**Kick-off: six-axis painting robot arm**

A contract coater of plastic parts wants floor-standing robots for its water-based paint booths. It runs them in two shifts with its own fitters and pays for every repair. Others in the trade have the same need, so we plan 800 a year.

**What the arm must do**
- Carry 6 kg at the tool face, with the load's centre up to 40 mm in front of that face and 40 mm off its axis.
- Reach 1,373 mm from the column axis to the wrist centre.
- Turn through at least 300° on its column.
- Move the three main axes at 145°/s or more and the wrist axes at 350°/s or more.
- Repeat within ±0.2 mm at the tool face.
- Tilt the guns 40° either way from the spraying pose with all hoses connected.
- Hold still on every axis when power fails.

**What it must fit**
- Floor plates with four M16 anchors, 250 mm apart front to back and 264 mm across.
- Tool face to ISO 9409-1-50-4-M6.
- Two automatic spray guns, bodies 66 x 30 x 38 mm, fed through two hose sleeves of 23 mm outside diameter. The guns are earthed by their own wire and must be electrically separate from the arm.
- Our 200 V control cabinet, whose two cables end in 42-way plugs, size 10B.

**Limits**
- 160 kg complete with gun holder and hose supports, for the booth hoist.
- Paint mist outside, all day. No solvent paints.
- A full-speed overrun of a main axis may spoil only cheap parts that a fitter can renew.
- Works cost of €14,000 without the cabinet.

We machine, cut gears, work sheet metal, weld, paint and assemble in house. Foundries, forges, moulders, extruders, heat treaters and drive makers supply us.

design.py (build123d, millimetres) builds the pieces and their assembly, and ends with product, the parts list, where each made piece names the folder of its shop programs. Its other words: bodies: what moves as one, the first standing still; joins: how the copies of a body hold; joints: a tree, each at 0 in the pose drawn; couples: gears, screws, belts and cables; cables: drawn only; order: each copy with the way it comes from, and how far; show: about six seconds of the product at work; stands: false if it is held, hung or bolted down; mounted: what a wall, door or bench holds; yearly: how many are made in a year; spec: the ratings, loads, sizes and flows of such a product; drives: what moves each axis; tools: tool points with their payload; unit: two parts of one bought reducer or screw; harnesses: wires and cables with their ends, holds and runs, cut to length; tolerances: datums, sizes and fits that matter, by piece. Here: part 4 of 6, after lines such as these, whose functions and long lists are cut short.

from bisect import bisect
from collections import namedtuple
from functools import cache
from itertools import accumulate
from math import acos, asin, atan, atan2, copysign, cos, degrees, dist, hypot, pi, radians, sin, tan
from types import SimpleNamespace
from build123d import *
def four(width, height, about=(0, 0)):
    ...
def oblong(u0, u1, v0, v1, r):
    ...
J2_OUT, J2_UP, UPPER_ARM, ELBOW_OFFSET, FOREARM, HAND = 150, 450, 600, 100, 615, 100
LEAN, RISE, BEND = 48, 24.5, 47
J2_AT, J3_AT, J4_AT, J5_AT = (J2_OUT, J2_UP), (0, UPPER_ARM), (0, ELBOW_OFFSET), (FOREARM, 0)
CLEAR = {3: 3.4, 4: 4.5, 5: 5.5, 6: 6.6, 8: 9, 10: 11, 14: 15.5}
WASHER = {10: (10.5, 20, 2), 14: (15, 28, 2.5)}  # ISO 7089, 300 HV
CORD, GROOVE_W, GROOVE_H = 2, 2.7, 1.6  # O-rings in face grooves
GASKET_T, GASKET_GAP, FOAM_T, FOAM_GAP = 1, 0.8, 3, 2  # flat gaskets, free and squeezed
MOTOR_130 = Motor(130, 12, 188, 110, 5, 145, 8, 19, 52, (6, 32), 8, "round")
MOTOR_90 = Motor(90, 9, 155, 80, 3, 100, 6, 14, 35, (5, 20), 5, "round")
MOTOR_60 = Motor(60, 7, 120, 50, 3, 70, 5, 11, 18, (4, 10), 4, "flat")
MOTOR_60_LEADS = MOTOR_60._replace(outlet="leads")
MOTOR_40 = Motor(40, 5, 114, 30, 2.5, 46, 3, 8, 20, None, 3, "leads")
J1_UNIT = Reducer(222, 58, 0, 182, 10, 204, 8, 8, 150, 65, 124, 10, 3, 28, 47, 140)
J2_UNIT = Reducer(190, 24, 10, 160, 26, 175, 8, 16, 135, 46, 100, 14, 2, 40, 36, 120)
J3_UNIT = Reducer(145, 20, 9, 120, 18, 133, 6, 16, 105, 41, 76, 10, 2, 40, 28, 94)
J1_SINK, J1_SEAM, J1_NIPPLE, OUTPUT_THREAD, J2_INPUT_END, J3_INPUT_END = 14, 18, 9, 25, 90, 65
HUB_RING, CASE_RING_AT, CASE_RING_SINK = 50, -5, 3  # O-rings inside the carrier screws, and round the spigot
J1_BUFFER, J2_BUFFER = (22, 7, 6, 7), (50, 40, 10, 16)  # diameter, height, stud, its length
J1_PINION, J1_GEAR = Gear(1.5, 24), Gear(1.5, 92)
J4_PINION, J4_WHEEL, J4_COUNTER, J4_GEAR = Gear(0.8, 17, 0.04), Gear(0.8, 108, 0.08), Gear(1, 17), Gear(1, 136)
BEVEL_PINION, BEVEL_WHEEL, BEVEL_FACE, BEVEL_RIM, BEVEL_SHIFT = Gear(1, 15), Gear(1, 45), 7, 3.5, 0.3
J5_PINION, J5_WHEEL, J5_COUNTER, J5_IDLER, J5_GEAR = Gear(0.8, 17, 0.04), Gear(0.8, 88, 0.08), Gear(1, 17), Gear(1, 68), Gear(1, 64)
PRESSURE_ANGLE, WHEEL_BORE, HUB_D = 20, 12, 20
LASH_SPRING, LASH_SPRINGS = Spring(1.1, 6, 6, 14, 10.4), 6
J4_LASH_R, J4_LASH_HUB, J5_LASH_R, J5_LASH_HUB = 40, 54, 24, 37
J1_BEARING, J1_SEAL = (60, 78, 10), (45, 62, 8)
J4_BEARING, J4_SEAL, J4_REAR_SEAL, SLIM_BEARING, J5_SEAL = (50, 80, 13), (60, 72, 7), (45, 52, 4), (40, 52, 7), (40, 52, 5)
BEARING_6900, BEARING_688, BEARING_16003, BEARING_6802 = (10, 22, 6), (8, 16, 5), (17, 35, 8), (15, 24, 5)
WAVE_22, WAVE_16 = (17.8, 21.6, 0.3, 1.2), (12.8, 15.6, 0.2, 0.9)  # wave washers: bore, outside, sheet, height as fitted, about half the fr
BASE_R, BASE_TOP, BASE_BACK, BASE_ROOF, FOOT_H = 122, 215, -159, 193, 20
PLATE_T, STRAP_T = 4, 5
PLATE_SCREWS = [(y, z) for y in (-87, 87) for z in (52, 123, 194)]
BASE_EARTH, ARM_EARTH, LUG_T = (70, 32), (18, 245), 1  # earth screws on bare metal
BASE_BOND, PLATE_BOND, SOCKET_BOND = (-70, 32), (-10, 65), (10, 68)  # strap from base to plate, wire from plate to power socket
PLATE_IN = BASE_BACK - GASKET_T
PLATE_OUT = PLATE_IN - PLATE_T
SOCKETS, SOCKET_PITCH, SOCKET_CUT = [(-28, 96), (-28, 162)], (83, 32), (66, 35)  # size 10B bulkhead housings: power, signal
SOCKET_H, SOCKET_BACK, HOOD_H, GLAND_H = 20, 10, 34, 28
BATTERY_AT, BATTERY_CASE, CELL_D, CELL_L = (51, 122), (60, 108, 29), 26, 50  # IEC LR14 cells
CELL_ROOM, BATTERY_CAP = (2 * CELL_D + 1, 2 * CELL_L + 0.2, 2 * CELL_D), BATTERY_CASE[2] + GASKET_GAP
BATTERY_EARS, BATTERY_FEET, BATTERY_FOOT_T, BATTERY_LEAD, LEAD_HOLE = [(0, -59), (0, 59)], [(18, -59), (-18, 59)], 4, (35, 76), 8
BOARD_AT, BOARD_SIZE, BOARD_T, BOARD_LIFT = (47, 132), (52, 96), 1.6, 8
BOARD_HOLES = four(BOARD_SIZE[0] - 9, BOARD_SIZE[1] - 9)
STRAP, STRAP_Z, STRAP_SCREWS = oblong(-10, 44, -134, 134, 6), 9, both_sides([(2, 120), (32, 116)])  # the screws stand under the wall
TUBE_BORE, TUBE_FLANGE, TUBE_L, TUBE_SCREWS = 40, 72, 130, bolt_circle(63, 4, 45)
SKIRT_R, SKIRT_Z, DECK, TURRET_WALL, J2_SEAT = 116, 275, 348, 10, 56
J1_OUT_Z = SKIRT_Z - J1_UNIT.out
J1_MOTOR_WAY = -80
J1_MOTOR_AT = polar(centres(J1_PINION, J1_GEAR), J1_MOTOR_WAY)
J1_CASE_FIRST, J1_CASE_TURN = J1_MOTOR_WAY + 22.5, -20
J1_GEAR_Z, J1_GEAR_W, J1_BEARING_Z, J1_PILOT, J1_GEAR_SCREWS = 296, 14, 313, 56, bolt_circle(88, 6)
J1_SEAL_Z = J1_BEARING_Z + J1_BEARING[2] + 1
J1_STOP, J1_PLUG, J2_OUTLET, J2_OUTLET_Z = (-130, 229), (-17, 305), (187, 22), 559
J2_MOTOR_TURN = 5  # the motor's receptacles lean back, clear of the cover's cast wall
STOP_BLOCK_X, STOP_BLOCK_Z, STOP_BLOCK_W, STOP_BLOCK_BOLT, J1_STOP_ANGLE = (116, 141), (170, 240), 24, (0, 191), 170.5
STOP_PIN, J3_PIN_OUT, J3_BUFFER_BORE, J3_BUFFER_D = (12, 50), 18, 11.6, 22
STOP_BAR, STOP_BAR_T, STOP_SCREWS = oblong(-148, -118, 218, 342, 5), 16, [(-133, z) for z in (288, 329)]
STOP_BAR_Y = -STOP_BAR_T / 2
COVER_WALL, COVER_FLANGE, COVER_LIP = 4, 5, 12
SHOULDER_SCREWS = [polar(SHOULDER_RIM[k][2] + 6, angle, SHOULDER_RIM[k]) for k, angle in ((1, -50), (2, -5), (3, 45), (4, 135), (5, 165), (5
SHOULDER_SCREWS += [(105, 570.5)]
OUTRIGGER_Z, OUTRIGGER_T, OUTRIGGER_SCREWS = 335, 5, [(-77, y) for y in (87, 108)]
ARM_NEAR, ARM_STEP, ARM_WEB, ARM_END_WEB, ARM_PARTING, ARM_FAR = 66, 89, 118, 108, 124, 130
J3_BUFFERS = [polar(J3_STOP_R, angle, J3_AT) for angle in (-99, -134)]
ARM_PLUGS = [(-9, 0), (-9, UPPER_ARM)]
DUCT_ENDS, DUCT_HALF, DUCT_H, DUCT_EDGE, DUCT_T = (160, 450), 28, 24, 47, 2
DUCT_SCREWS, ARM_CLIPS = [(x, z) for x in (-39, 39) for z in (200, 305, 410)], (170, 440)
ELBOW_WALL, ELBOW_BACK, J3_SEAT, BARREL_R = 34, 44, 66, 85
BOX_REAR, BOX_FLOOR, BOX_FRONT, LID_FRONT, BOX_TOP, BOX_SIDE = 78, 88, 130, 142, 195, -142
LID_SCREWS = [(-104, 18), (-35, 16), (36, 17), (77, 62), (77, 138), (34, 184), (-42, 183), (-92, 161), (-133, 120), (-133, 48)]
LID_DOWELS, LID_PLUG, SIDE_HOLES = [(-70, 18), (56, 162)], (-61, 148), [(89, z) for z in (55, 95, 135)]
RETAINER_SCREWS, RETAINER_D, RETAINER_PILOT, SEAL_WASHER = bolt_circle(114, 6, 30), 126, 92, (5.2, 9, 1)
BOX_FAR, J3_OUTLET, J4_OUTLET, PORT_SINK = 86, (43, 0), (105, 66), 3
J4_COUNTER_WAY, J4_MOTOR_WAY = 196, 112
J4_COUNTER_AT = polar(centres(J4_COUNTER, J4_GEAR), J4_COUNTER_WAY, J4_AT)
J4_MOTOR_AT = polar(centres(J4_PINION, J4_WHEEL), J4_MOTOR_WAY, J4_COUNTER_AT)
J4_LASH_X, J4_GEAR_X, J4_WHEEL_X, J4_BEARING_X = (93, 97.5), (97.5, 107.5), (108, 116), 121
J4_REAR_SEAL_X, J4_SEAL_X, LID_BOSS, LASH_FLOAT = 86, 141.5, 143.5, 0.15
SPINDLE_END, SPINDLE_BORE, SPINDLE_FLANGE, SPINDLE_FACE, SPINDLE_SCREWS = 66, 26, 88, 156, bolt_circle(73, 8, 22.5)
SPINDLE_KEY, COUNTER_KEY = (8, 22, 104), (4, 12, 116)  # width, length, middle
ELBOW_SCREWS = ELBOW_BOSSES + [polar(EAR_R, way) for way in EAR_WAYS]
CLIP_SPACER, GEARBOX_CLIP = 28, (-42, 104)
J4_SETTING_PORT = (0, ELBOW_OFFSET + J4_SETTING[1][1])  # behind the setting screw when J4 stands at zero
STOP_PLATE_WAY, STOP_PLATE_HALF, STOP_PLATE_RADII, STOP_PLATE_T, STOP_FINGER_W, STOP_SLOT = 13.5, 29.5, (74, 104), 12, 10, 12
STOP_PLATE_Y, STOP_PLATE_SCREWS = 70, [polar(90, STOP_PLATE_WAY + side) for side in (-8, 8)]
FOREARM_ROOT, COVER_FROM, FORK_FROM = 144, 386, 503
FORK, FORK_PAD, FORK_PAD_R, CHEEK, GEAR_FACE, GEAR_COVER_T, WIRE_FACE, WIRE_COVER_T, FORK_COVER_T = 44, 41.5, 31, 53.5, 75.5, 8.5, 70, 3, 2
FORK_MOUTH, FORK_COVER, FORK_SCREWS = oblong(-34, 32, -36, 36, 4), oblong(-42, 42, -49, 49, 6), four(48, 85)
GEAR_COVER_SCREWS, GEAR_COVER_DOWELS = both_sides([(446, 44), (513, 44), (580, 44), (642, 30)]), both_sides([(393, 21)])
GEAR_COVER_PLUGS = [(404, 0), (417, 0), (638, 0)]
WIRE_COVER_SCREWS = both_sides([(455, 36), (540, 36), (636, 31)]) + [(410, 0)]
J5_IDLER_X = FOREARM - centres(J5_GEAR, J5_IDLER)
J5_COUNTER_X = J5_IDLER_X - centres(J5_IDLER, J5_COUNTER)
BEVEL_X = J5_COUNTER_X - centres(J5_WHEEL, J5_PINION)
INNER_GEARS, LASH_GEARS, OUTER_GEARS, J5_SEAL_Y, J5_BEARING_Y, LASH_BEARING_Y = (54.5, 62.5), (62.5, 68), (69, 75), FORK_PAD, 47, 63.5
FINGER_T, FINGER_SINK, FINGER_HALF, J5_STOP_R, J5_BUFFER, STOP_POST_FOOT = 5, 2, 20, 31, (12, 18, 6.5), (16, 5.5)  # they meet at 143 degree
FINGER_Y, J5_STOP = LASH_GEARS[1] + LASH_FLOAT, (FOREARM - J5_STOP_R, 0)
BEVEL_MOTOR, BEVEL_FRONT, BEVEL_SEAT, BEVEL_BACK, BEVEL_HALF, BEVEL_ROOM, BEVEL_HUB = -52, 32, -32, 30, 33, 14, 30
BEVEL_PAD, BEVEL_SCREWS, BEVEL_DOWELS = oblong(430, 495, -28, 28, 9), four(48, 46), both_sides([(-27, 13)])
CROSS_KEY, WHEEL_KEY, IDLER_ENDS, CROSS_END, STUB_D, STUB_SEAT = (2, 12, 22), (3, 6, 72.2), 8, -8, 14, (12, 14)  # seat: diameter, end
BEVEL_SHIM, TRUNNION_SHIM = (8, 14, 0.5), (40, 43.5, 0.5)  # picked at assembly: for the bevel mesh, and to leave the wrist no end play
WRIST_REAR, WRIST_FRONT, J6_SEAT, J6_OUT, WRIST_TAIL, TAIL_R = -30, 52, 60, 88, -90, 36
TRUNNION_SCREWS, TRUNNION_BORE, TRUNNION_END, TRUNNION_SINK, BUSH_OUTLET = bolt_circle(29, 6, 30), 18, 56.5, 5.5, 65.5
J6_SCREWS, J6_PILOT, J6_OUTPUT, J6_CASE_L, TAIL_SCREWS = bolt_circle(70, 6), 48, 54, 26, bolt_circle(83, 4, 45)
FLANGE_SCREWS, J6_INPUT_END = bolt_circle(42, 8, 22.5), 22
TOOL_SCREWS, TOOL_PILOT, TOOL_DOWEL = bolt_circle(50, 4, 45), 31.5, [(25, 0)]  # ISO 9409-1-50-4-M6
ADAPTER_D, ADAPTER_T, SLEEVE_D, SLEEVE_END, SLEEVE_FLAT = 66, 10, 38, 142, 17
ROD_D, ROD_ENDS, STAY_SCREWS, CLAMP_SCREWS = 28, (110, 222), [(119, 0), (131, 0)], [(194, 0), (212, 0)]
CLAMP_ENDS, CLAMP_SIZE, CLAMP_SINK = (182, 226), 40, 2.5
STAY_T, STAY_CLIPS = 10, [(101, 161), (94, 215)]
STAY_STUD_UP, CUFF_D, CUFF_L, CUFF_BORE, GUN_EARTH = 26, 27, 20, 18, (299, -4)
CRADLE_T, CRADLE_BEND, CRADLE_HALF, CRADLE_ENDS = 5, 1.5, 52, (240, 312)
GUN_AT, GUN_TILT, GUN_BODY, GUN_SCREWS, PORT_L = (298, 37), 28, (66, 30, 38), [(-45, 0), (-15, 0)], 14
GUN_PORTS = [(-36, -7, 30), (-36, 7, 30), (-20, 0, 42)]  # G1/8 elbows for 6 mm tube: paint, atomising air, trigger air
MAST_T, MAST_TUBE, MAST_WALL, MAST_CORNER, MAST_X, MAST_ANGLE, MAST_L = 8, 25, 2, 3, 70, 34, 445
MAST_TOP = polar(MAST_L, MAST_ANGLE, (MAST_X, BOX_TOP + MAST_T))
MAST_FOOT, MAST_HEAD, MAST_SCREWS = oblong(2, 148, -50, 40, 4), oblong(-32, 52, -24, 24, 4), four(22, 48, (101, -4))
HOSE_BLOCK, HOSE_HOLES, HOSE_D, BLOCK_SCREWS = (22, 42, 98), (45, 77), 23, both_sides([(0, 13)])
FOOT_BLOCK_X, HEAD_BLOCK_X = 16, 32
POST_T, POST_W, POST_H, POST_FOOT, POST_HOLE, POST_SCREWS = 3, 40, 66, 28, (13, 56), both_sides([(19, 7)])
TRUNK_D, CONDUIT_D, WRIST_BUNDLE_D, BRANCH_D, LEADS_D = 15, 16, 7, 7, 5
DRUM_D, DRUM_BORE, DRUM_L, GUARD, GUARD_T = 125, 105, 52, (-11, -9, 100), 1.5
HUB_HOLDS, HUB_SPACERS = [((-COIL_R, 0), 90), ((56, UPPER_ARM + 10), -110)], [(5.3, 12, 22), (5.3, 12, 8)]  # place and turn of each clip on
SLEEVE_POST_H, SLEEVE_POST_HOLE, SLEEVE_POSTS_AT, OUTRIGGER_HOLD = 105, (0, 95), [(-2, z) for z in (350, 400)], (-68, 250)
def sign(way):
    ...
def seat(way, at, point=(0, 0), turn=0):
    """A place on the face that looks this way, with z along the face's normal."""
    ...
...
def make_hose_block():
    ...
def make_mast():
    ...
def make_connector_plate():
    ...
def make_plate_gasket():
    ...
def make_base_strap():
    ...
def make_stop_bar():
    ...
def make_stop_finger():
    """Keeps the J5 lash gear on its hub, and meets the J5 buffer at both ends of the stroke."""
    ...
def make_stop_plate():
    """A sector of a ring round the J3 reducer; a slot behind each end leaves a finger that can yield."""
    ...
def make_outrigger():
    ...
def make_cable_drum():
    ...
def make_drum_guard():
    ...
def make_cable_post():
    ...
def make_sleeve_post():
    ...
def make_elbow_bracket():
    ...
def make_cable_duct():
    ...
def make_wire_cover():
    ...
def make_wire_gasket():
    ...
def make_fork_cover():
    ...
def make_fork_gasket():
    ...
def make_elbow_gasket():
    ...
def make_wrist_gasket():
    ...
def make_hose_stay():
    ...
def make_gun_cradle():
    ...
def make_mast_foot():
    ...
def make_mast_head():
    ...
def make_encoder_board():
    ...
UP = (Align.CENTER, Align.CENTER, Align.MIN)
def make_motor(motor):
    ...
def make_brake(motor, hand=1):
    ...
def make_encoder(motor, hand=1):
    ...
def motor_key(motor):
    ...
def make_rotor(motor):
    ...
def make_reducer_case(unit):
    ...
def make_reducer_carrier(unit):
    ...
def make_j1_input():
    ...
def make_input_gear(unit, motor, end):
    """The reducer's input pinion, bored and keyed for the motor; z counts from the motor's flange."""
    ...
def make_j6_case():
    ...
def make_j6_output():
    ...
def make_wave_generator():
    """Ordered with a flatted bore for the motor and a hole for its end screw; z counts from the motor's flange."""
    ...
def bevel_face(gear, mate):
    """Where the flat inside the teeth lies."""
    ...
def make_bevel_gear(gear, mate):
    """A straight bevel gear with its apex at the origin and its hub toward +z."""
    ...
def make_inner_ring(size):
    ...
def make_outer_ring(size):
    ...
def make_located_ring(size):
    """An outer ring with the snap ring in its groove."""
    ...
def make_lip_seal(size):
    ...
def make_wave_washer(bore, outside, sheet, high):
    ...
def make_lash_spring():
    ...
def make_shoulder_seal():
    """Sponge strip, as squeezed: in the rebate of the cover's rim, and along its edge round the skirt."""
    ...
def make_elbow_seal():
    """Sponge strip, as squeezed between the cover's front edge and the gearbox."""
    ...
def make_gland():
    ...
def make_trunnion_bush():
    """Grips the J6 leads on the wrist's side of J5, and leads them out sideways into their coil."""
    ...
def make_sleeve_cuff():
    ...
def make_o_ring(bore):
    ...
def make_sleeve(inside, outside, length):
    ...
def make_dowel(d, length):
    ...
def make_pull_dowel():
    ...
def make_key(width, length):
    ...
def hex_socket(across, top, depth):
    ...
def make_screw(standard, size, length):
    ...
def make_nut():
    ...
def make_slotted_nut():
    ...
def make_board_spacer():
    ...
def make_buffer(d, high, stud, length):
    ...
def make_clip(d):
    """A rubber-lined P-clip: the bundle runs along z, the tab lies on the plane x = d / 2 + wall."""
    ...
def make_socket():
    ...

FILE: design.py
@cache
def make_hood():
    with BuildPart() as hood:
        add(drafted("z", oblong(-36.5, 36.5, -21.5, 21.5, 8), (0, 0), (14, 0), (HOOD_H - 3, 2), (HOOD_H, 5)))
        add(prism("z", oblong(-30, 30, -17, 17, 2), -10, 0))
        for s in (-1, 1):
            add(wedge("x", four(1.4, 4.1, (s * 21.5, 10)), -29, 29), mode=Mode.SUBTRACT)
        add(hex_socket(27, HOOD_H + 14, 14))
        add(spun([(0, HOOD_H), (12, HOOD_H), (12, HOOD_H + GLAND_H - 5), (9, HOOD_H + GLAND_H), (0, HOOD_H + GLAND_H)]))
    return hood.part


def battery_outline(high):
    w, l, _ = BATTERY_CASE
    add(prism("z", oblong(-w / 2, w / 2, -l / 2, l / 2, 4), 0, high))
    add(prism("z", [(*p, 5) for p in BATTERY_EARS], 0, high))


def make_battery_case():
    with BuildPart() as case:
        battery_outline(BATTERY_CASE[2])
        for u, v in BATTERY_FEET:
            add(prism("z", [(u, v, 5), (u, 0.8 * v, 5)], 0, BATTERY_FOOT_T))
        drilled("feet", "+z", BATTERY_FOOT_T, BATTERY_FEET, CLEAR[4], BATTERY_FOOT_T)
        spotfaced("threaded inserts", "+z", BATTERY_CASE[2], BATTERY_EARS, 4, 10)
        with Locations((0, 0, BATTERY_CAP - CELL_D - 0.3)):
            Box(*CELL_ROOM, align=UP, mode=Mode.SUBTRACT)
    return case.part


def make_grommet():
    with BuildPart() as grommet:
        turned(0, [(LEAD_HOLE + 0.4, PLATE_T), (LEAD_HOLE + 3, PLATE_T + 1.5)], [(5, PLATE_T + 1.5)])
    return grommet.part


def make_battery_gasket():
    with BuildPart() as gasket:
        battery_outline(GASKET_T)
        drilled("screws", "+z", GASKET_T, BATTERY_EARS, CLEAR[4], GASKET_T)
        Box(*CELL_ROOM, mode=Mode.SUBTRACT)
    return gasket.part


def make_battery_cap():
    with BuildPart() as cap:
        battery_outline(2)
        drilled("screws", "+z", 2, BATTERY_EARS, CLEAR[4], 2)
    return cap.part


@cache
def make_cell():
    with BuildPart() as cell:
        turned(-CELL_L / 2, [(CELL_D, CELL_L / 2 - 1.5), (7, CELL_L / 2)])
    return cell.part


@cache
def make_spray_gun():
    long, wide, high = GUN_BODY
    with BuildPart() as gun:
        with Locations((-long / 2, 0, 0)):
            Box(long, wide, high)
        chamfer(gun.edges().filter_by(Axis.X), 3)
        with Locations(seat("+x", 0)):
            add(spun([(0, -long - 10), (9, -long - 10), (9, 0), (11, 0), (11, 7), (14, 8), (15, 10), (15, 24), (12, 27), (4, 28), (2, 30), (0, 30)]))  # needle knob, air cap
            for s in (-1, 1):
                add(drafted("z", [(0, s * 9, 4.5)], (25, 0), (37, 2)))  # fan air horns
        for x, y, z in GUN_PORTS:
            add(prism("z", [(x, y, 5.5)], 10, z + 6))
            add(prism("x", [(y, z, 5)], x - PORT_L, x))
        add(prism("z", [(-7, 0, 3)], 10, 30))
        add(prism("z", [(-7, 0, 6)], 26, 33))  # fan width knob
        for s in (-1, 1):
            for p in GUN_SCREWS:
                add(prism("y", [(*p, 2.5)], s * wide / 2, s * (wide / 2 - 9)), mode=Mode.SUBTRACT)
    return gun.part


# ======== Where the drive parts stand; each gear is turned to mesh with the one before

J1_CASE, J1_MOTOR = seat("-z", SKIRT_Z), seat("-z", DECK, J1_MOTOR_AT, 180)
J1_TURN = meshed(0, J1_GEAR, J1_PINION, J1_MOTOR_WAY)
J1_ROTOR = seat("-z", DECK, J1_MOTOR_AT, -J1_TURN)
J2_CASE, J2_MOTOR = seat("+y", J2_SEAT, J2_AT), seat("+y", 0, J2_AT, -90 - J2_MOTOR_TURN)
J2_CARRIER = ARM * seat("+y", J2_SEAT)
J3_CASE, J3_MOTOR = ELBOW * seat("+y", J3_SEAT), ELBOW * seat("+y", ELBOW_WALL, turn=-90)
J3_CARRIER = ARM * seat("+y", J3_SEAT, J3_AT)

J4_LASH, J5_LASH = -2 * slack(J4_GEAR), 4 * slack(J5_GEAR)  # how far the springs turn the lash gears

J4_COUNTER_TURN = meshed(J4_LASH / 2, J4_GEAR, J4_COUNTER, J4_COUNTER_WAY)
SPINDLE, J4_SHAFT = FORE * seat("+x", 0), ELBOW * seat("+x", 0, J4_COUNTER_AT, J4_COUNTER_TURN)
J4_MOTOR = ELBOW * seat("+x", BOX_REAR, J4_MOTOR_AT, -90)
J4_ROTOR = ELBOW * seat("+x", BOX_REAR, J4_MOTOR_AT, meshed(J4_COUNTER_TURN, J4_WHEEL, J4_PINION, J4_MOTOR_WAY))

IDLER_TURN = meshed(J5_LASH / 2 - BEND, J5_GEAR, J5_IDLER, 180)
J5_COUNTER_TURN = meshed(IDLER_TURN, J5_IDLER, J5_COUNTER, 180)
CROSS_TURN = meshed(J5_COUNTER_TURN, J5_WHEEL, J5_PINION, 180)
BEVEL_TURN = meshed(CROSS_TURN, BEVEL_WHEEL, BEVEL_PINION, 180) - 180
IDLER, J5_SHAFT, CROSS = (FORE * seat("-y", 0, (x, 0), turn) for x, turn in ((J5_IDLER_X, IDLER_TURN), (J5_COUNTER_X, J5_COUNTER_TURN), (BEVEL_X, CROSS_TURN)))
J5_MOTOR, J5_ROTOR = BEVEL * seat("+x", BEVEL_MOTOR), BEVEL * seat("+x", BEVEL_MOTOR, turn=-BEVEL_TURN)
J5_HUB, MAIN_IDLER, LASH_IDLER = WRIST * seat("-y", 0), IDLER * Rot(0, 0, slack(J5_IDLER)), IDLER * Rot(0, 0, -slack(J5_IDLER))
LASH_SEATS = [hub * Rot(0, 0, 360 * k / LASH_SPRINGS) * Location((r, -LASH_SPRING.fitted / 2, at), (-90, 0, 0))
              for hub, r, at in ((SPINDLE, J4_LASH_R, J4_GEAR_X[0]), (J5_HUB, J5_LASH_R, INNER_GEARS[1])) for k in range(LASH_SPRINGS)]
J5_BEARINGS = [FORE * seat(way, sign(way) * J5_BEARING_Y, J5_AT) for way in ("-y", "+y")]
J4_SHAFT_BEARINGS = [J4_SHAFT * Pos(0, 0, x) for x in (BOX_FLOOR - BEARING_6900[2], BOX_FRONT)]
J5_SHAFT_BEARINGS = [J5_SHAFT * Pos(0, 0, y) for y in (CHEEK - BEARING_6900[2], GEAR_FACE)]
CROSS_BEARINGS = [CROSS * Pos(0, 0, y) for y in (-BEVEL_ROOM - BEARING_688[2], GEAR_FACE)]
HAND_AXIS = WRIST * seat("+x", 0)
J6_MOTOR = HAND_AXIS * Location((0, 0, WRIST_FRONT - 2), (0, 0, -90))

BATTERY, BOARD = seat("-x", PLATE_OUT, BATTERY_AT), seat("+x", PLATE_IN + BOARD_LIFT, BOARD_AT)
PLUGS = [seat("-x", PLATE_OUT, p) for p in SOCKETS]
BASE_POST = post_under(BASE_CLIP, TRUNK_D)
CONDUIT_HOLDS = dict(zip(("deck", "J2 hub", "duct in", "duct out", "J3 hub", "outrigger", "bracket", "drum"),
                         (DECK_CLIPS[0], *(ARM * c for c in (HUB_CLIPS[0], *DUCT_CLIPS, HUB_CLIPS[1])), DECK_CLIPS[1], ELBOW * BRACKET * BRACKET_CLIP, ARM * DRUM_CLIP)))
POST_NUTS = [post * seat("+x", POST_T, hole) for post, hole in (
    (BASE_POST, POST_HOLE), (ELBOW * BRACKET, BRACKET_HOLE), *((ARM * p, SLEEVE_POST_HOLE) for p in SLEEVE_POSTS))]
LEAD_CLIPS = [BEVEL * LEAD_CLIP, FORE * CHEEK_CLIP]
GUNS = [WRIST * GUN * Pos(0, s * (CRADLE_HALF - GUN_BODY[1] / 2), 0) for s in (-1, 1)]
BLOCKS = [ELBOW * Pos(FOOT_BLOCK_X, 0, BOX_TOP + MAST_T), ELBOW * Pos(MAST_TOP[0] + HEAD_BLOCK_X, 0, MAST_TOP[1] + MAST_T)]


def seats(link, way, at, points):
    return [link * seat(way, at, p) for p in points]


def carrier_seats(unit, at, lift=0):
    return seats(ARM, "+y", washer_seat(unit) + lift * WASHER[unit.out_screw][2], output_screws(unit, at))


# Screws: the body they belong to, standard, thread, length, and the seats of their heads.
# Cap screws are class 12.9, and go in with thread locker, which also seals the grease bolts. Battery screws go in dry.
# So do earth, socket, duct and motor cover screws: their seats are masked from paint, and they bond what they hold.
CAP, BUTTON = "ISO4762", "ISO7380"
SCREWS = {
    "J1 carrier screw": ("base", CAP, 10, 35, seats(FLOOR, "-z", BASE_ROOF + 1, output_screws(J1_UNIT))),
    "Cable tube screw": ("base", CAP, 4, 12, seats(FLOOR, "-z", J1_OUT_Z - 4, TUBE_SCREWS)),
    "Strap screw": ("base", BUTTON, 5, 12, seats(FLOOR, "-z", STRAP_Z - STRAP_T, STRAP_SCREWS)),
    "Base post screw": ("base", CAP, 5, 8, post_screws(BASE_POST)),
    "Base clip screw": ("base", CAP, 5, 12, [clip_screw(BASE_CLIP, TRUNK_D)]),
    "Plate screw": ("base", CAP, 5, 12, seats(FLOOR, "-x", PLATE_OUT, PLATE_SCREWS)),
    "Base earth screw": ("base", CAP, 6, 12, seats(FLOOR, "-x", BASE_BACK - LUG_T, [BASE_EARTH, BASE_BOND])),
    "Plate earth screw": ("base", CAP, 4, 6, [seat("-x", PLATE_OUT - LUG_T, PLATE_BOND)]),
    "Socket earth screw": ("base", CAP, 4, 6, [seat("+x", PLATE_IN + LUG_T, SOCKET_BOND)]),
    "Stop block bolt": ("base", CAP, 10, 40, [seat("+x", STOP_BLOCK_X[1], STOP_BLOCK_BOLT)]),
    "Socket screw": ("base", CAP, 4, 8, [s for p in PLUGS for s in seats(p, "+z", 4, four(*SOCKET_PITCH))]),
    "Battery case screw": ("base", CAP, 4, 8, seats(BATTERY, "+z", BATTERY_FOOT_T, BATTERY_FEET)),
    "Battery screw": ("base", CAP, 4, 10, seats(BATTERY, "+z", BATTERY_CAP + 2, BATTERY_EARS)),
    "Board screw": ("base", CAP, 3, 6, seats(BOARD, "+z", BOARD_T, BOARD_HOLES)),
    "Centre gear screw": ("J1 centre gear", CAP, 5, 16, seats(FLOOR, "+z", J1_GEAR_Z + J1_GEAR_W - 5.5, J1_GEAR_SCREWS)),
    "Pinion screw": ("J1 rotor", BUTTON, 8, 20, [J1_ROTOR * Pos(0, 0, MOTOR_130.reach + 5)]),
    "J1 case screw": ("turret", CAP, 8, 60, seats(FLOOR, "-z", SKIRT_Z - J1_UNIT.thick + J1_SINK, case_screws(J1_UNIT))),
    "Stop bar screw": ("turret", CAP, 10, 45, seats(FLOOR, "+y", STOP_BAR_Y + STOP_BAR_T, STOP_SCREWS)),
    "J1 motor screw": ("turret", CAP, 8, 25, seats(J1_MOTOR, "-z", -MOTOR_130.thick, motor_screws(MOTOR_130))),
    "J1 grease bolt": ("turret", BUTTON, 8, 10, [seat("-y", 4 - SKIRT_R, J1_PLUG)]),
    "J1 drain bolt": ("turret", CAP, 8, 10, [J1_CASE * Rot(0, 0, J1_CASE_TURN) * seat("+x", J1_UNIT.flange / 2 + 12, (0, J1_NIPPLE))]),
    "J2 case screw": ("turret", CAP, 8, 40, seats(J2_CASE, "+z", J2_UNIT.thick, case_screws(J2_UNIT))),
    "J2 motor screw": ("turret", CAP, 8, 25, seats(J2_MOTOR, "-z", -MOTOR_130.thick, motor_screws(MOTOR_130))),
    "Turret clip screw": ("turret", CAP, 5, 8, [clip_screw(TRUNK_CLIP, TRUNK_D)]),
    "Outrigger screw": ("turret", CAP, 6, 16, seats(FLOOR, "+z", OUTRIGGER_TOP, OUTRIGGER_SCREWS)),
    "Deck clip screw": ("turret", CAP, 5, 8, [*(clip_screw(c, CONDUIT_D) for c in DECK_CLIPS), clip_screw(SLEEVE_CLIPS[1][0], HOSE_D)]),
    "Shoulder cover screw": ("turret", CAP, 5, 14, seats(FLOOR, "-y", -COVER_FLANGE, SHOULDER_SCREWS)),
    "J2 input screw": ("J2 rotor", CAP, 8, 50, [J2_MOTOR * Pos(0, 0, J2_INPUT_END)]),
    "J3 input screw": ("J3 rotor", CAP, 5, 40, [J3_MOTOR * Pos(0, 0, J3_INPUT_END)]),
    "J2 carrier screw": ("upper arm", CAP, J2_UNIT.out_screw, 35, carrier_seats(J2_UNIT, (0, 0), 1)),
    "J3 carrier screw": ("upper arm", CAP, J3_UNIT.out_screw, 30, carrier_seats(J3_UNIT, J3_AT, 1)),
    "Arm grease bolt": ("upper arm", BUTTON, 8, 10, seats(ARM, "+y", ARM_FAR, ARM_PLUGS)),
    "Arm post screw": ("upper arm", CAP, 5, 12, [ARM * screw for screw in SLEEVE_POST_SCREWS]),
    "Arm clip screw": ("upper arm", CAP, 5, 8, [ARM * clip_screw(c, CONDUIT_D) for c in (*DUCT_CLIPS, DRUM_CLIP)]),
    "Drum screw": ("upper arm", CAP, 5, 60, [ARM * p for p in DRUM_SEATS]),
    "J2 hub clip screw": ("upper arm", CAP, 5, 30, [ARM * clip_screw(HUB_CLIPS[0], CONDUIT_D)]),
    "J3 hub clip screw": ("upper arm", CAP, 5, 16, [ARM * clip_screw(HUB_CLIPS[1], CONDUIT_D)]),
    "Sleeve clip screw": ("upper arm", CAP, 5, 14, [clip_screw(c, HOSE_D) for c in SLEEVE_CLIPS[1][1:]]),
    "Arm earth screw": ("upper arm", CAP, 4, 8, [ARM * seat("+y", ARM_FAR + LUG_T, ARM_EARTH)]),
    "Duct screw": ("upper arm", BUTTON, 5, 8, seats(ARM, "+y", ARM_FAR + DUCT_T, DUCT_SCREWS)),
    "J3 case screw": ("elbow", CAP, 6, 30, seats(J3_CASE, "+z", J3_UNIT.thick, case_screws(J3_UNIT))),
    "J3 motor screw": ("elbow", CAP, 6, 16, seats(J3_MOTOR, "-z", -MOTOR_90.thick, motor_screws(MOTOR_90))),
    "J4 motor screw": ("elbow", CAP, 5, 14, seats(J4_MOTOR, "-z", -MOTOR_60.thick, motor_screws(MOTOR_60))),
    "Lid screw": ("elbow", CAP, 5, 16, seats(ELBOW, "+x", LID_FRONT - 5.5, LID_SCREWS)),
    "Retainer screw": ("elbow", CAP, 5, 14, seats(FORE, "+x", LID_FRONT - 5.5, RETAINER_SCREWS)),
    "J4 grease bolt": ("elbow", BUTTON, 8, 10, [ELBOW * seat("+x", LID_FRONT, LID_PLUG)]),
    "J2 outlet bolt": ("turret", BUTTON, 8, 10, [seat("+z", J2_OUTLET_Z, J2_OUTLET)]),
    "J3 outlet bolt": ("elbow", BUTTON, 8, 10, [ELBOW * seat("-x", PORT_SINK - BARREL_R - 1, J3_OUTLET)]),
    "J4 outlet bolt": ("elbow", BUTTON, 8, 10, [ELBOW * seat("+y", BOX_FAR - PORT_SINK, J4_OUTLET)]),
    "Wall clip screw": ("turret", CAP, 5, 8, [clip_screw(J2_CLIP, BRANCH_D)]),
    "Gearbox clip screw": ("elbow", CAP, 5, 8, [ELBOW * clip_screw(J3_CLIP, BRANCH_D)]),
    "Axis clip screw": ("elbow", CAP, 5, 40, [ELBOW * clip_screw(AXIS_CLIP, WRIST_BUNDLE_D)]),
    "Elbow cover screw": ("elbow", CAP, 5, 20, seats(ELBOW, "+y", ELBOW_BACK, ELBOW_SCREWS)),
    "Stop plate screw": ("elbow", BUTTON, 8, 30, seats(ELBOW, "+y", STOP_PLATE_Y + STOP_PLATE_T, STOP_PLATE_SCREWS)),
    "Setting port bolt": ("elbow", BUTTON, 8, 10, [ELBOW * seat("-x", BOX_REAR, J4_SETTING_PORT)]),
    "Bracket screw": ("elbow", CAP, 5, 12, post_screws(ELBOW * BRACKET)),
    "Post clip screw": ("elbow", CAP, 5, 12, [clip_screw(CONDUIT_HOLDS["bracket"], CONDUIT_D)]),
    "Mast screw": ("elbow", CAP, 6, 16, seats(ELBOW, "+z", BOX_TOP + MAST_T, MAST_SCREWS)),
    "Hose block screw": ("elbow", CAP, 5, 20, [s for b in BLOCKS for s in seats(b, "-z", -MAST_T, BLOCK_SCREWS)]),
    "J4 pinion screw": ("J4 rotor", CAP, MOTOR_60.bolt, 30, [J4_ROTOR * Pos(0, 0, J4_WHEEL_X[1] - BOX_REAR)]),
    "Spindle screw": ("forearm", CAP, 6, 16, seats(FORE, "-x", FOREARM_ROOT + 7.5, SPINDLE_SCREWS)),
    "J5 motor screw": ("forearm", CAP, 5, 16, seats(J5_MOTOR, "-z", -MOTOR_60.thick, motor_screws(MOTOR_60))),
    "Bevel housing screw": ("forearm", CAP, 4, 30, seats(BEVEL, "-y", -CHEEK, BEVEL_SCREWS)),
    "Gear cover screw": ("forearm", CAP, 5, 12, seats(FORE, "-y", 5 - GEAR_FACE - GEAR_COVER_T, GEAR_COVER_SCREWS)),
    "J5 grease bolt": ("forearm", BUTTON, 6, 8, seats(FORE, "-y", -GEAR_FACE - GEAR_COVER_T, GEAR_COVER_PLUGS)),
    "Forearm clip screw": ("forearm", CAP, 5, 8, [BEVEL * clip_screw(MOTOR_CLIP, WRIST_BUNDLE_D), *(clip_screw(p, LEADS_D) for p in LEAD_CLIPS)]),
    "Wire cover screw": ("forearm", BUTTON, 4, 10, seats(FORE, "+y", WIRE_FACE + GASKET_GAP + WIRE_COVER_T, WIRE_COVER_SCREWS)),
    "Fork cover screw": ("forearm", BUTTON, 4, 10, seats(FORE, "+x", FORK_FROM + FOAM_GAP + FORK_COVER_T, FORK_SCREWS)),
    "Bevel pinion screw": ("J5 rotor", CAP, MOTOR_60.bolt, 30, [J5_ROTOR * Pos(0, 0, -BEVEL_MOTOR - bevel_face(BEVEL_PINION, BEVEL_WHEEL))]),
    "J5 gear screw": ("wrist", CAP, 4, 40, seats(J5_HUB, "+z", FINGER_Y + FINGER_T - FINGER_SINK, TRUNNION_SCREWS)),
    "Trunnion screw": ("wrist", CAP, 4, 20, seats(WRIST, "+y", TRUNNION_END - TRUNNION_SINK, TRUNNION_SCREWS)),
    "J6 motor screw": ("wrist", CAP, 3, 10, seats(J6_MOTOR, "-z", -MOTOR_40.thick, motor_screws(MOTOR_40))),
    "J6 input screw": ("J6 rotor", BUTTON, 3, 10, [J6_MOTOR * Pos(0, 0, J6_INPUT_END)]),
    "J6 case screw": ("wrist", CAP, 4, 40, seats(WRIST, "+x", J6_SEAT + J6_CASE_L - 4.5, J6_SCREWS)),
    "Wrist cover screw": ("wrist", CAP, 4, 12, seats(WRIST, "-x", WRIST_REAR - COVER_FLANGE, TAIL_SCREWS)),
    "Flange screw": ("hand", CAP, 4, 16, seats(WRIST, "+x", HAND - 4.5, FLANGE_SCREWS)),
    "Adapter screw": ("hand", CAP, 6, 12, seats(WRIST, "+x", HAND + ADAPTER_T - 6.5, TOOL_SCREWS)),
    "Stay screw": ("hand", CAP, 5, 45, seats(WRIST, "-z", -SLEEVE_FLAT, STAY_SCREWS)),
    "Clamp screw": ("hand", CAP, 5, 50, seats(WRIST, "+z", CLAMP_SIZE / 2 - CLAMP_SINK, CLAMP_SCREWS)),
    "Near gun screw": ("hand", BUTTON, 5, 12, seats(WRIST, "-y", -CRADLE_HALF - CRADLE_T, CRADLE_HOLES)),
    "Far gun screw": ("hand", BUTTON, 5, 12, seats(WRIST, "+y", CRADLE_HALF + CRADLE_T, CRADLE_HOLES)),
    "Hose clip screw": ("hand", CAP, 5, 20, [WRIST * clip_screw(c, HOSE_D) for c in HOSE_CLIPS]),
    "Gun earth screw": ("hand", CAP, 4, 6, [WRIST * seat("-y", -CRADLE_HALF - CRADLE_T - LUG_T, GUN_EARTH)]),
    "Stay earth screw": ("hand", CAP, 5, 8, [WRIST * seat("-y", STAY_T / 2) * STAY_STUD]),
}


def screws(name):
    _, standard, size, length, places = SCREWS[name]
    return [place * make_screw(standard, size, length) for place in places]


IN_GROOVE = Pos(0, 0, CORD / 2 - GROOVE_H)

if __name__ == "__main__":
    post, block = make_sleeve_post(), make_hose_block()
    assembly = Compound(children=[
        FLOOR * make_base(),  # Base-1
        seat("+x", PLATE_IN) * make_plate_gasket(),  # Plate gasket-1
        seat("+x", PLATE_OUT) * make_connector_plate(),  # Connector plate-1
        seat("+x", PLATE_OUT, BATTERY_LEAD) * make_grommet(),  # Grommet-1
        PLUGS[0] * make_socket(),  # Power socket-1
        PLUGS[1] * make_socket(),  # Signal socket-1
        PLUGS[0] * Pos(0, 0, SOCKET_H) * make_hood(),  # Power plug-1
        PLUGS[1] * Pos(0, 0, SOCKET_H) * make_hood(),  # Signal plug-1
        BATTERY * make_battery_case(),  # Battery case-1
        *[BATTERY * Location((x, y, BATTERY_CAP - 0.3 - CELL_D / 2), (copysign(90, x), 0, 0)) * make_cell() for x, y in four(CELL_D + 0.4, CELL_L)],  # Cell
        BATTERY * Pos(0, 0, BATTERY_CASE[2]) * make_battery_gasket(),  # Battery gasket-1
        BATTERY * Pos(0, 0, BATTERY_CAP) * make_battery_cap(),  # Battery cap-1
        *[p * make_board_spacer() for p in seats(BOARD, "+z", -BOARD_LIFT, BOARD_HOLES)],  # Board spacer
        BOARD * make_encoder_board(),  # Encoder board-1
        Pos(0, 0, STRAP_Z - STRAP_T) * make_base_strap(),  # Base strap-1
        BASE_POST * make_cable_post(),  # Cable post-1
        *[p * make_nut() for p in POST_NUTS],  # Post nut
        *[p * make_clip(TRUNK_D) for p in (BASE_CLIP, TRUNK_CLIP)],  # Trunk clip
        Pos(0, 0, J1_OUT_Z) * make_cable_tube(),  # Cable tube-1

        J1_CASE * make_reducer_carrier(J1_UNIT),  # J1 reducer carrier-1
        J1_CASE * Rot(0, 0, J1_CASE_TURN) * make_reducer_case(J1_UNIT),  # J1 reducer case-1
        FLOOR * make_j1_input(),  # J1 reducer input-1
        J1_CASE * Pos(0, 0, J1_UNIT.out) * IN_GROOVE * make_o_ring(J1_UNIT.ring),  # J1 output O-ring-1
        *[p * Pos(0, 0, unit.out) * IN_GROOVE * make_o_ring(HUB_RING) for p, unit in ((J1_CASE, J1_UNIT), (J2_CARRIER, J2_UNIT), (J3_CARRIER, J3_UNIT))],  # Hub O-ring
        J1_CASE * Pos(0, 0, CASE_RING_AT) * make_o_ring(J1_UNIT.spigot - CASE_RING_SINK),  # J1 case O-ring-1
        J2_CASE * Pos(0, 0, CASE_RING_AT) * make_o_ring(J2_UNIT.spigot - CASE_RING_SINK),  # J2 case O-ring-1
        J3_CASE * Pos(0, 0, CASE_RING_AT) * make_o_ring(J3_UNIT.spigot - CASE_RING_SINK),  # J3 case O-ring-1
        FLOOR * make_j1_centre_gear(),  # J1 centre gear-1
        Pos(0, 0, J1_BEARING_Z) * make_inner_ring(J1_BEARING),  # J1 bearing inner ring-1
        Pos(0, 0, J1_BEARING_Z) * make_outer_ring(J1_BEARING),  # J1 bearing outer ring-1
        seat("-z", J1_SEAL_Z + J1_SEAL[2]) * make_lip_seal(J1_SEAL),  # J1 lip seal-1
        seat("+z", 0, J1_MOTOR_AT, J1_TURN) * make_j1_pinion(),  # J1 pinion-1
        J1_ROTOR * Pos(0, 0, MOTOR_130.reach + 1) * make_sleeve(8.4, 24, 4),  # Pinion washer-1
        J1_MOTOR * make_motor(MOTOR_130),  # J1 motor-1
        J1_MOTOR * make_brake(MOTOR_130),  # J1 brake-1
        J1_MOTOR * make_encoder(MOTOR_130),  # J1 encoder-1
        J1_ROTOR * make_rotor(MOTOR_130),  # J1 rotor-1
        *[p * motor_key(MOTOR_130) * make_key(*MOTOR_130.key) for p in (J1_ROTOR, J2_MOTOR)],  # Main motor key
        *[p * IN_GROOVE * make_o_ring(MOTOR_130.spigot + 2) for p in (J1_MOTOR, J2_MOTOR)],  # Main motor O-ring
        FLOOR * make_turret(),  # Turret-1
        FLOOR * make_stop_block(),  # Stop block-1
        seat("-y", STOP_BAR_Y + STOP_BAR_T) * make_stop_bar(),  # Stop bar-1
        *[seat(way, y, J1_STOP) * make_buffer(*J1_BUFFER) for way, y in (("-y", STOP_BAR_Y), ("+y", STOP_BAR_Y + STOP_BAR_T))],  # J1 buffer
        *[p * make_buffer(*J2_BUFFER) for p in J2_STOPS],  # J2 buffer
        *[p * make_gland() for p in GLANDS],  # Conduit gland
        FLOOR * make_shoulder_cover(),  # Shoulder cover-1
        FLOOR * make_shoulder_seal(),  # Shoulder cover seal-1

        J2_MOTOR * make_motor(MOTOR_130),  # J2 motor-1
        J2_MOTOR * make_brake(MOTOR_130, -1),  # J2 brake-1
        J2_MOTOR * make_encoder(MOTOR_130, -1),  # J2 encoder-1
        J2_MOTOR * make_rotor(MOTOR_130),  # J2 rotor-1
        J2_CASE * make_reducer_case(J2_UNIT),  # J2 reducer case-1
        J2_CARRIER * make_reducer_carrier(J2_UNIT),  # J2 reducer carrier-1
        J2_MOTOR * make_input_gear(J2_UNIT, MOTOR_130, J2_INPUT_END),  # J2 reducer input-1
        J2_CARRIER * Pos(0, 0, J2_UNIT.out) * IN_GROOVE * make_o_ring(J2_UNIT.ring),  # J2 output O-ring-1
        ARM * make_upper_arm(),  # Upper arm-1
        *[p * make_sleeve(*WASHER[J2_UNIT.out_screw]) for p in carrier_seats(J2_UNIT, (0, 0))],  # J2 carrier washer
        *[p * make_sleeve(*WASHER[J3_UNIT.out_screw]) for p in carrier_seats(J3_UNIT, J3_AT)],  # J3 carrier washer
        *[p * make_dowel(*STOP_PIN) for p in seats(ARM, "+y", ARM_STEP - J3_PIN_OUT, J3_BUFFERS)],  # Stop pin
        *[p * make_sleeve(J3_BUFFER_BORE, J3_BUFFER_D, J3_PIN_OUT) for p in seats(ARM, "-y", ARM_STEP, J3_BUFFERS)],  # J3 buffer
        Pos(0, 0, OUTRIGGER_Z) * make_outrigger(),  # Outrigger-1
        *[p * make_clip(CONDUIT_D) for p in CONDUIT_HOLDS.values()],  # Arm clip
        ARM * HUB_FEET[0] * make_sleeve(*HUB_SPACERS[0]),  # J2 hub spacer-1
        ARM * HUB_FEET[1] * make_sleeve(*HUB_SPACERS[1]),  # J3 hub spacer-1
        ARM * DRUM * make_cable_drum(),  # Cable drum-1
        ARM * DRUM * Pos(0, 0, DRUM_L) * make_drum_guard(),  # Drum guard-1
        ARM * Pos(0, ARM_FAR, 0) * make_cable_duct(),  # Cable duct-1
        *[ARM * p * post for p in SLEEVE_POSTS],  # Sleeve post
        *[ARM * p * seat("-z", -POST_T - DUCT_T) * make_nut() for p in SLEEVE_POST_SCREWS],  # Duct nut

        J3_MOTOR * make_motor(MOTOR_90),  # J3 motor-1
        J3_MOTOR * make_brake(MOTOR_90),  # J3 brake-1
        J3_MOTOR * make_encoder(MOTOR_90),  # J3 encoder-1
        J3_MOTOR * make_rotor(MOTOR_90),  # J3 rotor-1
        J3_MOTOR * motor_key(MOTOR_90) * make_key(*MOTOR_90.key),  # J3 motor key-1
        J3_MOTOR * IN_GROOVE * make_o_ring(MOTOR_90.spigot + 2),  # J3 motor O-ring-1
        J3_CASE * make_reducer_case(J3_UNIT),  # J3 reducer case-1
        J3_CARRIER * make_reducer_carrier(J3_UNIT),  # J3 reducer carrier-1
        J3_MOTOR * make_input_gear(J3_UNIT, MOTOR_90, J3_INPUT_END),  # J3 reducer input-1
        J3_CARRIER * Pos(0, 0, J3_UNIT.out) * IN_GROOVE * make_o_ring(J3_UNIT.ring),  # J3 output O-ring-1
        ELBOW * make_elbow_housing(),  # Elbow housing-1
        ELBOW * seat("-y", STOP_PLATE_Y + STOP_PLATE_T) * make_stop_plate(),  # Stop plate-1

        ELBOW * BRACKET * make_elbow_bracket(),  # Elbow bracket-1
        ELBOW * make_elbow_cover(),  # Elbow cover-1
        ELBOW * seat("-y", ELBOW_WALL) * make_elbow_gasket(),  # Elbow gasket-1
        ELBOW * make_elbow_seal(),  # Elbow cover seal-1
        ELBOW * make_gearbox_lid(),  # Gearbox lid-1
        *[p * make_dowel(5, 16) for p in seats(ELBOW, "+x", BOX_FRONT - 8, LID_DOWELS)],  # Lid dowel
        ELBOW * clip_screw(AXIS_CLIP, WRIST_BUNDLE_D, -CLIP_SPACER) * make_sleeve(5.3, 9, CLIP_SPACER),  # Clip spacer-1
        *[p * make_clip(WRIST_BUNDLE_D) for p in (ELBOW * AXIS_CLIP, BEVEL * MOTOR_CLIP)],  # Wrist clip
        *[p * make_clip(BRANCH_D) for p in (J2_CLIP, ELBOW * J3_CLIP)],  # Branch clip

        J4_MOTOR * make_motor(MOTOR_60),  # J4 motor-1
        J4_MOTOR * make_brake(MOTOR_60),  # J4 brake-1
        J4_MOTOR * make_encoder(MOTOR_60),  # J4 encoder-1
        J4_ROTOR * make_rotor(MOTOR_60),  # J4 rotor-1
        *[p * motor_key(MOTOR_60) * make_key(*MOTOR_60.key) for p in (J4_ROTOR, J5_ROTOR)],  # Wrist motor key
        *[p * IN_GROOVE * make_o_ring(MOTOR_60.spigot + 2) for p in (J4_MOTOR, J5_MOTOR)],  # Wrist motor O-ring
        J4_ROTOR * Pos(0, 0, -BOX_REAR) * make_j4_pinion(),  # J4 pinion-1
        J4_SHAFT * make_j4_wheel(),  # J4 wheel-1
        J4_SHAFT * make_j4_countershaft(),  # J4 countershaft-1
        J4_SHAFT * key_at(WHEEL_BORE, *COUNTER_KEY) * make_key(*COUNTER_KEY[:2]),  # J4 wheel key-1
        *[p * make_inner_ring(BEARING_6900) for p in J4_SHAFT_BEARINGS],  # J4 shaft bearing inner ring
        *[p * make_outer_ring(BEARING_6900) for p in J4_SHAFT_BEARINGS],  # J4 shaft bearing outer ring
        SPINDLE * make_j4_gear(),  # J4 gear-1
        SPINDLE * Rot(0, 0, J4_LASH) * make_j4_lash_gear(),  # J4 lash gear-1
        *[p * make_lash_spring() for p in LASH_SEATS],  # Lash spring
        SPINDLE * make_j4_seal_ring(),  # J4 seal ring-1
        SPINDLE * Pos(0, 0, J4_REAR_SEAL_X) * make_lip_seal(J4_REAR_SEAL),  # J4 rear lip seal-1
        *[p * Pos(0, 0, -WAVE_22[3]) * make_wave_washer(*WAVE_22) for p in (J4_SHAFT_BEARINGS[0], J5_SHAFT_BEARINGS[0])],  # Countershaft wave washer
        SPINDLE * make_j4_spindle(),  # J4 spindle-1
        SPINDLE * key_at(SLIM_BEARING[0], *SPINDLE_KEY) * make_key(*SPINDLE_KEY[:2]),  # Spindle key-1
        SPINDLE * Pos(0, 0, J4_BEARING_X) * make_inner_ring(J4_BEARING),  # J4 roller bearing inner ring-1
        SPINDLE * Pos(0, 0, J4_BEARING_X) * make_outer_ring(J4_BEARING),  # J4 roller bearing outer ring-1
        SPINDLE * make_bearing_retainer(),  # Bearing retainer-1
        *[p * make_sleeve(*SEAL_WASHER) for p in seats(FORE, "-x", LID_FRONT - 5.5, RETAINER_SCREWS)],  # Seal washer
        FORE * seat("-x", J4_SEAL_X) * make_lip_seal(J4_SEAL),  # J4 lip seal-1
        SPINDLE * Pos(0, 0, BOX_REAR) * make_inner_ring(SLIM_BEARING),  # J4 rear bearing inner ring-1
        SPINDLE * Pos(0, 0, BOX_REAR) * make_outer_ring(SLIM_BEARING),  # J4 rear bearing outer ring-1
        FORE * seat("-x", BOX_REAR) * make_slotted_nut(),  # Spindle nut-1
        FORE * make_forearm(),  # Forearm-1

        J5_MOTOR * make_motor(MOTOR_60_LEADS),  # J5 motor-1
        J5_MOTOR * make_brake(MOTOR_60_LEADS),  # J5 brake-1
        J5_MOTOR * make_encoder(MOTOR_60_LEADS),  # J5 encoder-1
        J5_ROTOR * make_rotor(MOTOR_60),  # J5 rotor-1
        BEVEL * make_bevel_housing(),  # Bevel housing-1
        *[p * make_pull_dowel() for p in seats(BEVEL, "+y", -CHEEK, BEVEL_DOWELS)],  # Bevel housing dowel
        BEVEL * seat("-x", 0, turn=BEVEL_TURN) * make_bevel_gear(BEVEL_PINION, BEVEL_WHEEL),  # Bevel pinion-1
        CROSS * make_bevel_gear(BEVEL_WHEEL, BEVEL_PINION),  # Bevel wheel-1
        CROSS * make_bevel_stub(),  # Bevel stub-1
        CROSS * Pos(0, 0, BEVEL_HUB) * make_sleeve(*BEVEL_SHIM),  # Bevel shim-1
        *[p * make_inner_ring(BEARING_688) for p in CROSS_BEARINGS],  # Cross shaft bearing inner ring
        *[p * make_outer_ring(BEARING_688) for p in CROSS_BEARINGS],  # Cross shaft bearing outer ring
        CROSS_BEARINGS[0] * Pos(0, 0, -WAVE_16[3]) * make_wave_washer(*WAVE_16),  # Cross shaft wave washer-1
        CROSS * make_j5_cross_shaft(),  # J5 cross shaft-1
        CROSS * key_at(BEARING_688[0], *CROSS_KEY) * make_key(*CROSS_KEY[:2]),  # Bevel key-1
        J5_SHAFT * make_j5_wheel(),  # J5 wheel-1
        J5_SHAFT * make_j5_countershaft(),  # J5 countershaft-1
        J5_SHAFT * key_at(WHEEL_BORE, *WHEEL_KEY) * make_key(*WHEEL_KEY[:2]),  # J5 wheel key-1
        *[p * make_inner_ring(BEARING_6900) for p in J5_SHAFT_BEARINGS],  # J5 shaft bearing inner ring
        *[p * make_outer_ring(BEARING_6900) for p in J5_SHAFT_BEARINGS],  # J5 shaft bearing outer ring
        MAIN_IDLER * make_j5_idler(),  # J5 idler-1
        IDLER * Pos(0, 0, INNER_GEARS[0]) * make_inner_ring(BEARING_16003),  # Idler bearing inner ring-1
        IDLER * Pos(0, 0, INNER_GEARS[0]) * make_outer_ring(BEARING_16003),  # Idler bearing outer ring-1
        IDLER * make_idler_pin(),  # Idler pin-1
        LASH_IDLER * make_j5_lash_idler(),  # J5 lash idler-1
        IDLER * Pos(0, 0, LASH_BEARING_Y) * make_inner_ring(BEARING_6802),  # Lash idler bearing inner ring-1
        IDLER * Pos(0, 0, LASH_BEARING_Y) * make_outer_ring(BEARING_6802),  # Lash idler bearing outer ring-1
        J5_HUB * make_j5_gear(),  # J5 gear-1
        J5_HUB * Rot(0, 0, J5_LASH) * make_j5_lash_gear(),  # J5 lash gear-1
        J5_HUB * Pos(0, 0, FINGER_Y) * make_stop_finger(),  # Stop finger-1
        FORE * seat("-y", 0, J5_STOP) * make_stop_post(),  # Stop post-1
        FORE * seat("+y", -GEAR_FACE, J5_STOP) * make_sleeve(*J5_BUFFER),  # J5 buffer-1
        *[p * Pos(0, 0, J5_SEAL_Y - J5_BEARING_Y) * make_lip_seal(J5_SEAL) for p in J5_BEARINGS],  # J5 lip seal
        J5_BEARINGS[1] * Pos(0, 0, SLIM_BEARING[2]) * make_sleeve(*TRUNNION_SHIM),  # Trunnion shim-1
        WRIST * seat("+y", 0) * make_trunnion_bush(),  # Trunnion bush-1
        WRIST * seat("+y", 0) * make_trunnion(),  # Trunnion-1
        *[p * make_inner_ring(SLIM_BEARING) for p in J5_BEARINGS],  # J5 bearing inner ring
        *[p * make_located_ring(SLIM_BEARING) for p in J5_BEARINGS],  # J5 bearing outer ring
        FORE * make_gear_cover(),  # Gear cover-1
        *[p * make_dowel(5, 16) for p in seats(FORE, "-y", 8 - GEAR_FACE, GEAR_COVER_DOWELS)],  # Gear cover dowel
        *[p * make_clip(LEADS_D) for p in LEAD_CLIPS],  # Lead clip
        FORE * seat("+y", WIRE_FACE) * make_wire_gasket(),  # Wire gasket-1
        FORE * seat("+y", WIRE_FACE + GASKET_GAP) * make_wire_cover(),  # Wire cover-1
        FORE * seat("+x", FORK_FROM + FOAM_GAP - FOAM_T) * make_fork_gasket(),  # Fork gasket-1
        FORE * seat("+x", FORK_FROM + FOAM_GAP) * make_fork_cover(),  # Fork cover-1

        HAND_AXIS * make_wrist_body(),  # Wrist body-1
        WRIST * make_wrist_cover(),  # Wrist cover-1
        WRIST * seat("-x", WRIST_REAR) * make_wrist_gasket(),  # Wrist gasket-1
        HAND_AXIS * make_motor_plate(),  # Motor plate-1
        J6_MOTOR * make_motor(MOTOR_40),  # J6 motor-1
        J6_MOTOR * make_brake(MOTOR_40),  # J6 brake-1
        J6_MOTOR * make_encoder(MOTOR_40),  # J6 encoder-1
        J6_MOTOR * make_rotor(MOTOR_40),  # J6 rotor-1
        J6_MOTOR * make_wave_generator(),  # J6 wave generator-1
        HAND_AXIS * Pos(0, 0, J6_SEAT) * make_j6_case(),  # J6 circular spline-1
        HAND_AXIS * Pos(0, 0, J6_SEAT) * make_j6_output(),  # J6 flexspline-1
        HAND_AXIS * make_tool_flange(),  # Tool flange-1

        WRIST * seat("+x", HAND - 6, TOOL_DOWEL[0]) * make_dowel(6, 12),  # Tool dowel-1
        HAND_AXIS * make_tool_adapter(),  # Tool adapter-1
        HAND_AXIS * make_insulating_rod(),  # Insulating rod-1
        WRIST * seat("-y", STAY_T / 2) * make_hose_stay(),  # Hose stay-1
        *[WRIST * c * make_clip(HOSE_D) for c in HOSE_CLIPS],  # Hose clip
        *[WRIST * c * make_sleeve_cuff() for c in HOSE_CLIPS],  # Sleeve cuff
        *[WRIST * clip_screw(c, HOSE_D, -STAY_T) * Rot(180, 0, 0) * make_nut() for c in HOSE_CLIPS],  # Hose clip nut
        WRIST * make_clamp_block(),  # Clamp block-1
        WRIST * make_gun_cradle(),  # Gun cradle-1
        *[p * make_nut() for p in seats(WRIST, "-z", -CLAMP_SIZE / 2 - CRADLE_T, CLAMP_SCREWS)],  # Clamp nut
        *[p * make_spray_gun() for p in GUNS],  # Spray gun
        ELBOW * Pos(0, 0, BOX_TOP) * make_mast_foot(),  # Mast foot-1
        ELBOW * Location((MAST_X, 0, BOX_TOP + MAST_T), (0, -MAST_ANGLE, 0)) * make_mast(),  # Mast-1
        ELBOW * Pos(MAST_TOP[0], 0, MAST_TOP[1]) * make_mast_head(),  # Mast head-1
        *[p * block for p in BLOCKS],  # Hose block
        *[c * make_clip(HOSE_D) for tier in SLEEVE_CLIPS for c in tier],  # Sleeve clip

        *screws("J1 carrier screw"),  # J1 carrier screw
        *screws("Cable tube screw"),  # Cable tube screw
        *screws("Strap screw"),  # Strap screw
        *screws("Base post screw"),  # Base post screw
        *screws("Base clip screw"),  # Base clip screw
        *screws("Plate screw"),  # Plate screw
        *screws("Base earth screw"),  # Base earth screw
        *screws("Plate earth screw"),  # Plate earth screw
        *screws("Socket earth screw"),  # Socket earth screw
        *screws("Stop block bolt"),  # Stop block bolt
        *screws("Battery case screw"),  # Battery case screw
        *screws("Arm earth screw"),  # Arm earth screw
        *screws("Socket screw"),  # Socket screw
        *screws("Battery screw"),  # Battery screw
        *screws("Board screw"),  # Board screw
        *screws("Centre gear screw"),  # Centre gear screw
        *screws("Pinion screw"),  # Pinion screw
        *screws("J1 case screw"),  # J1 case screw
        *screws("Stop bar screw"),  # Stop bar screw
        *screws("J1 motor screw"),  # J1 motor screw
        *screws("J1 grease bolt"),  # J1 grease bolt
        *screws("J1 drain bolt"),  # J1 drain bolt
        *screws("J2 case screw"),  # J2 case screw
        *screws("J2 motor screw"),  # J2 motor screw
        *screws("Turret clip screw"),  # Turret clip screw
        *screws("Outrigger screw"),  # Outrigger screw
        *screws("Deck clip screw"),  # Deck clip screw
        *screws("Shoulder cover screw"),  # Shoulder cover screw
        *screws("J2 input screw"),  # J2 input screw
        *screws("J3 input screw"),  # J3 input screw
        *screws("J2 carrier screw"),  # J2 carrier screw
        *screws("J3 carrier screw"),  # J3 carrier screw
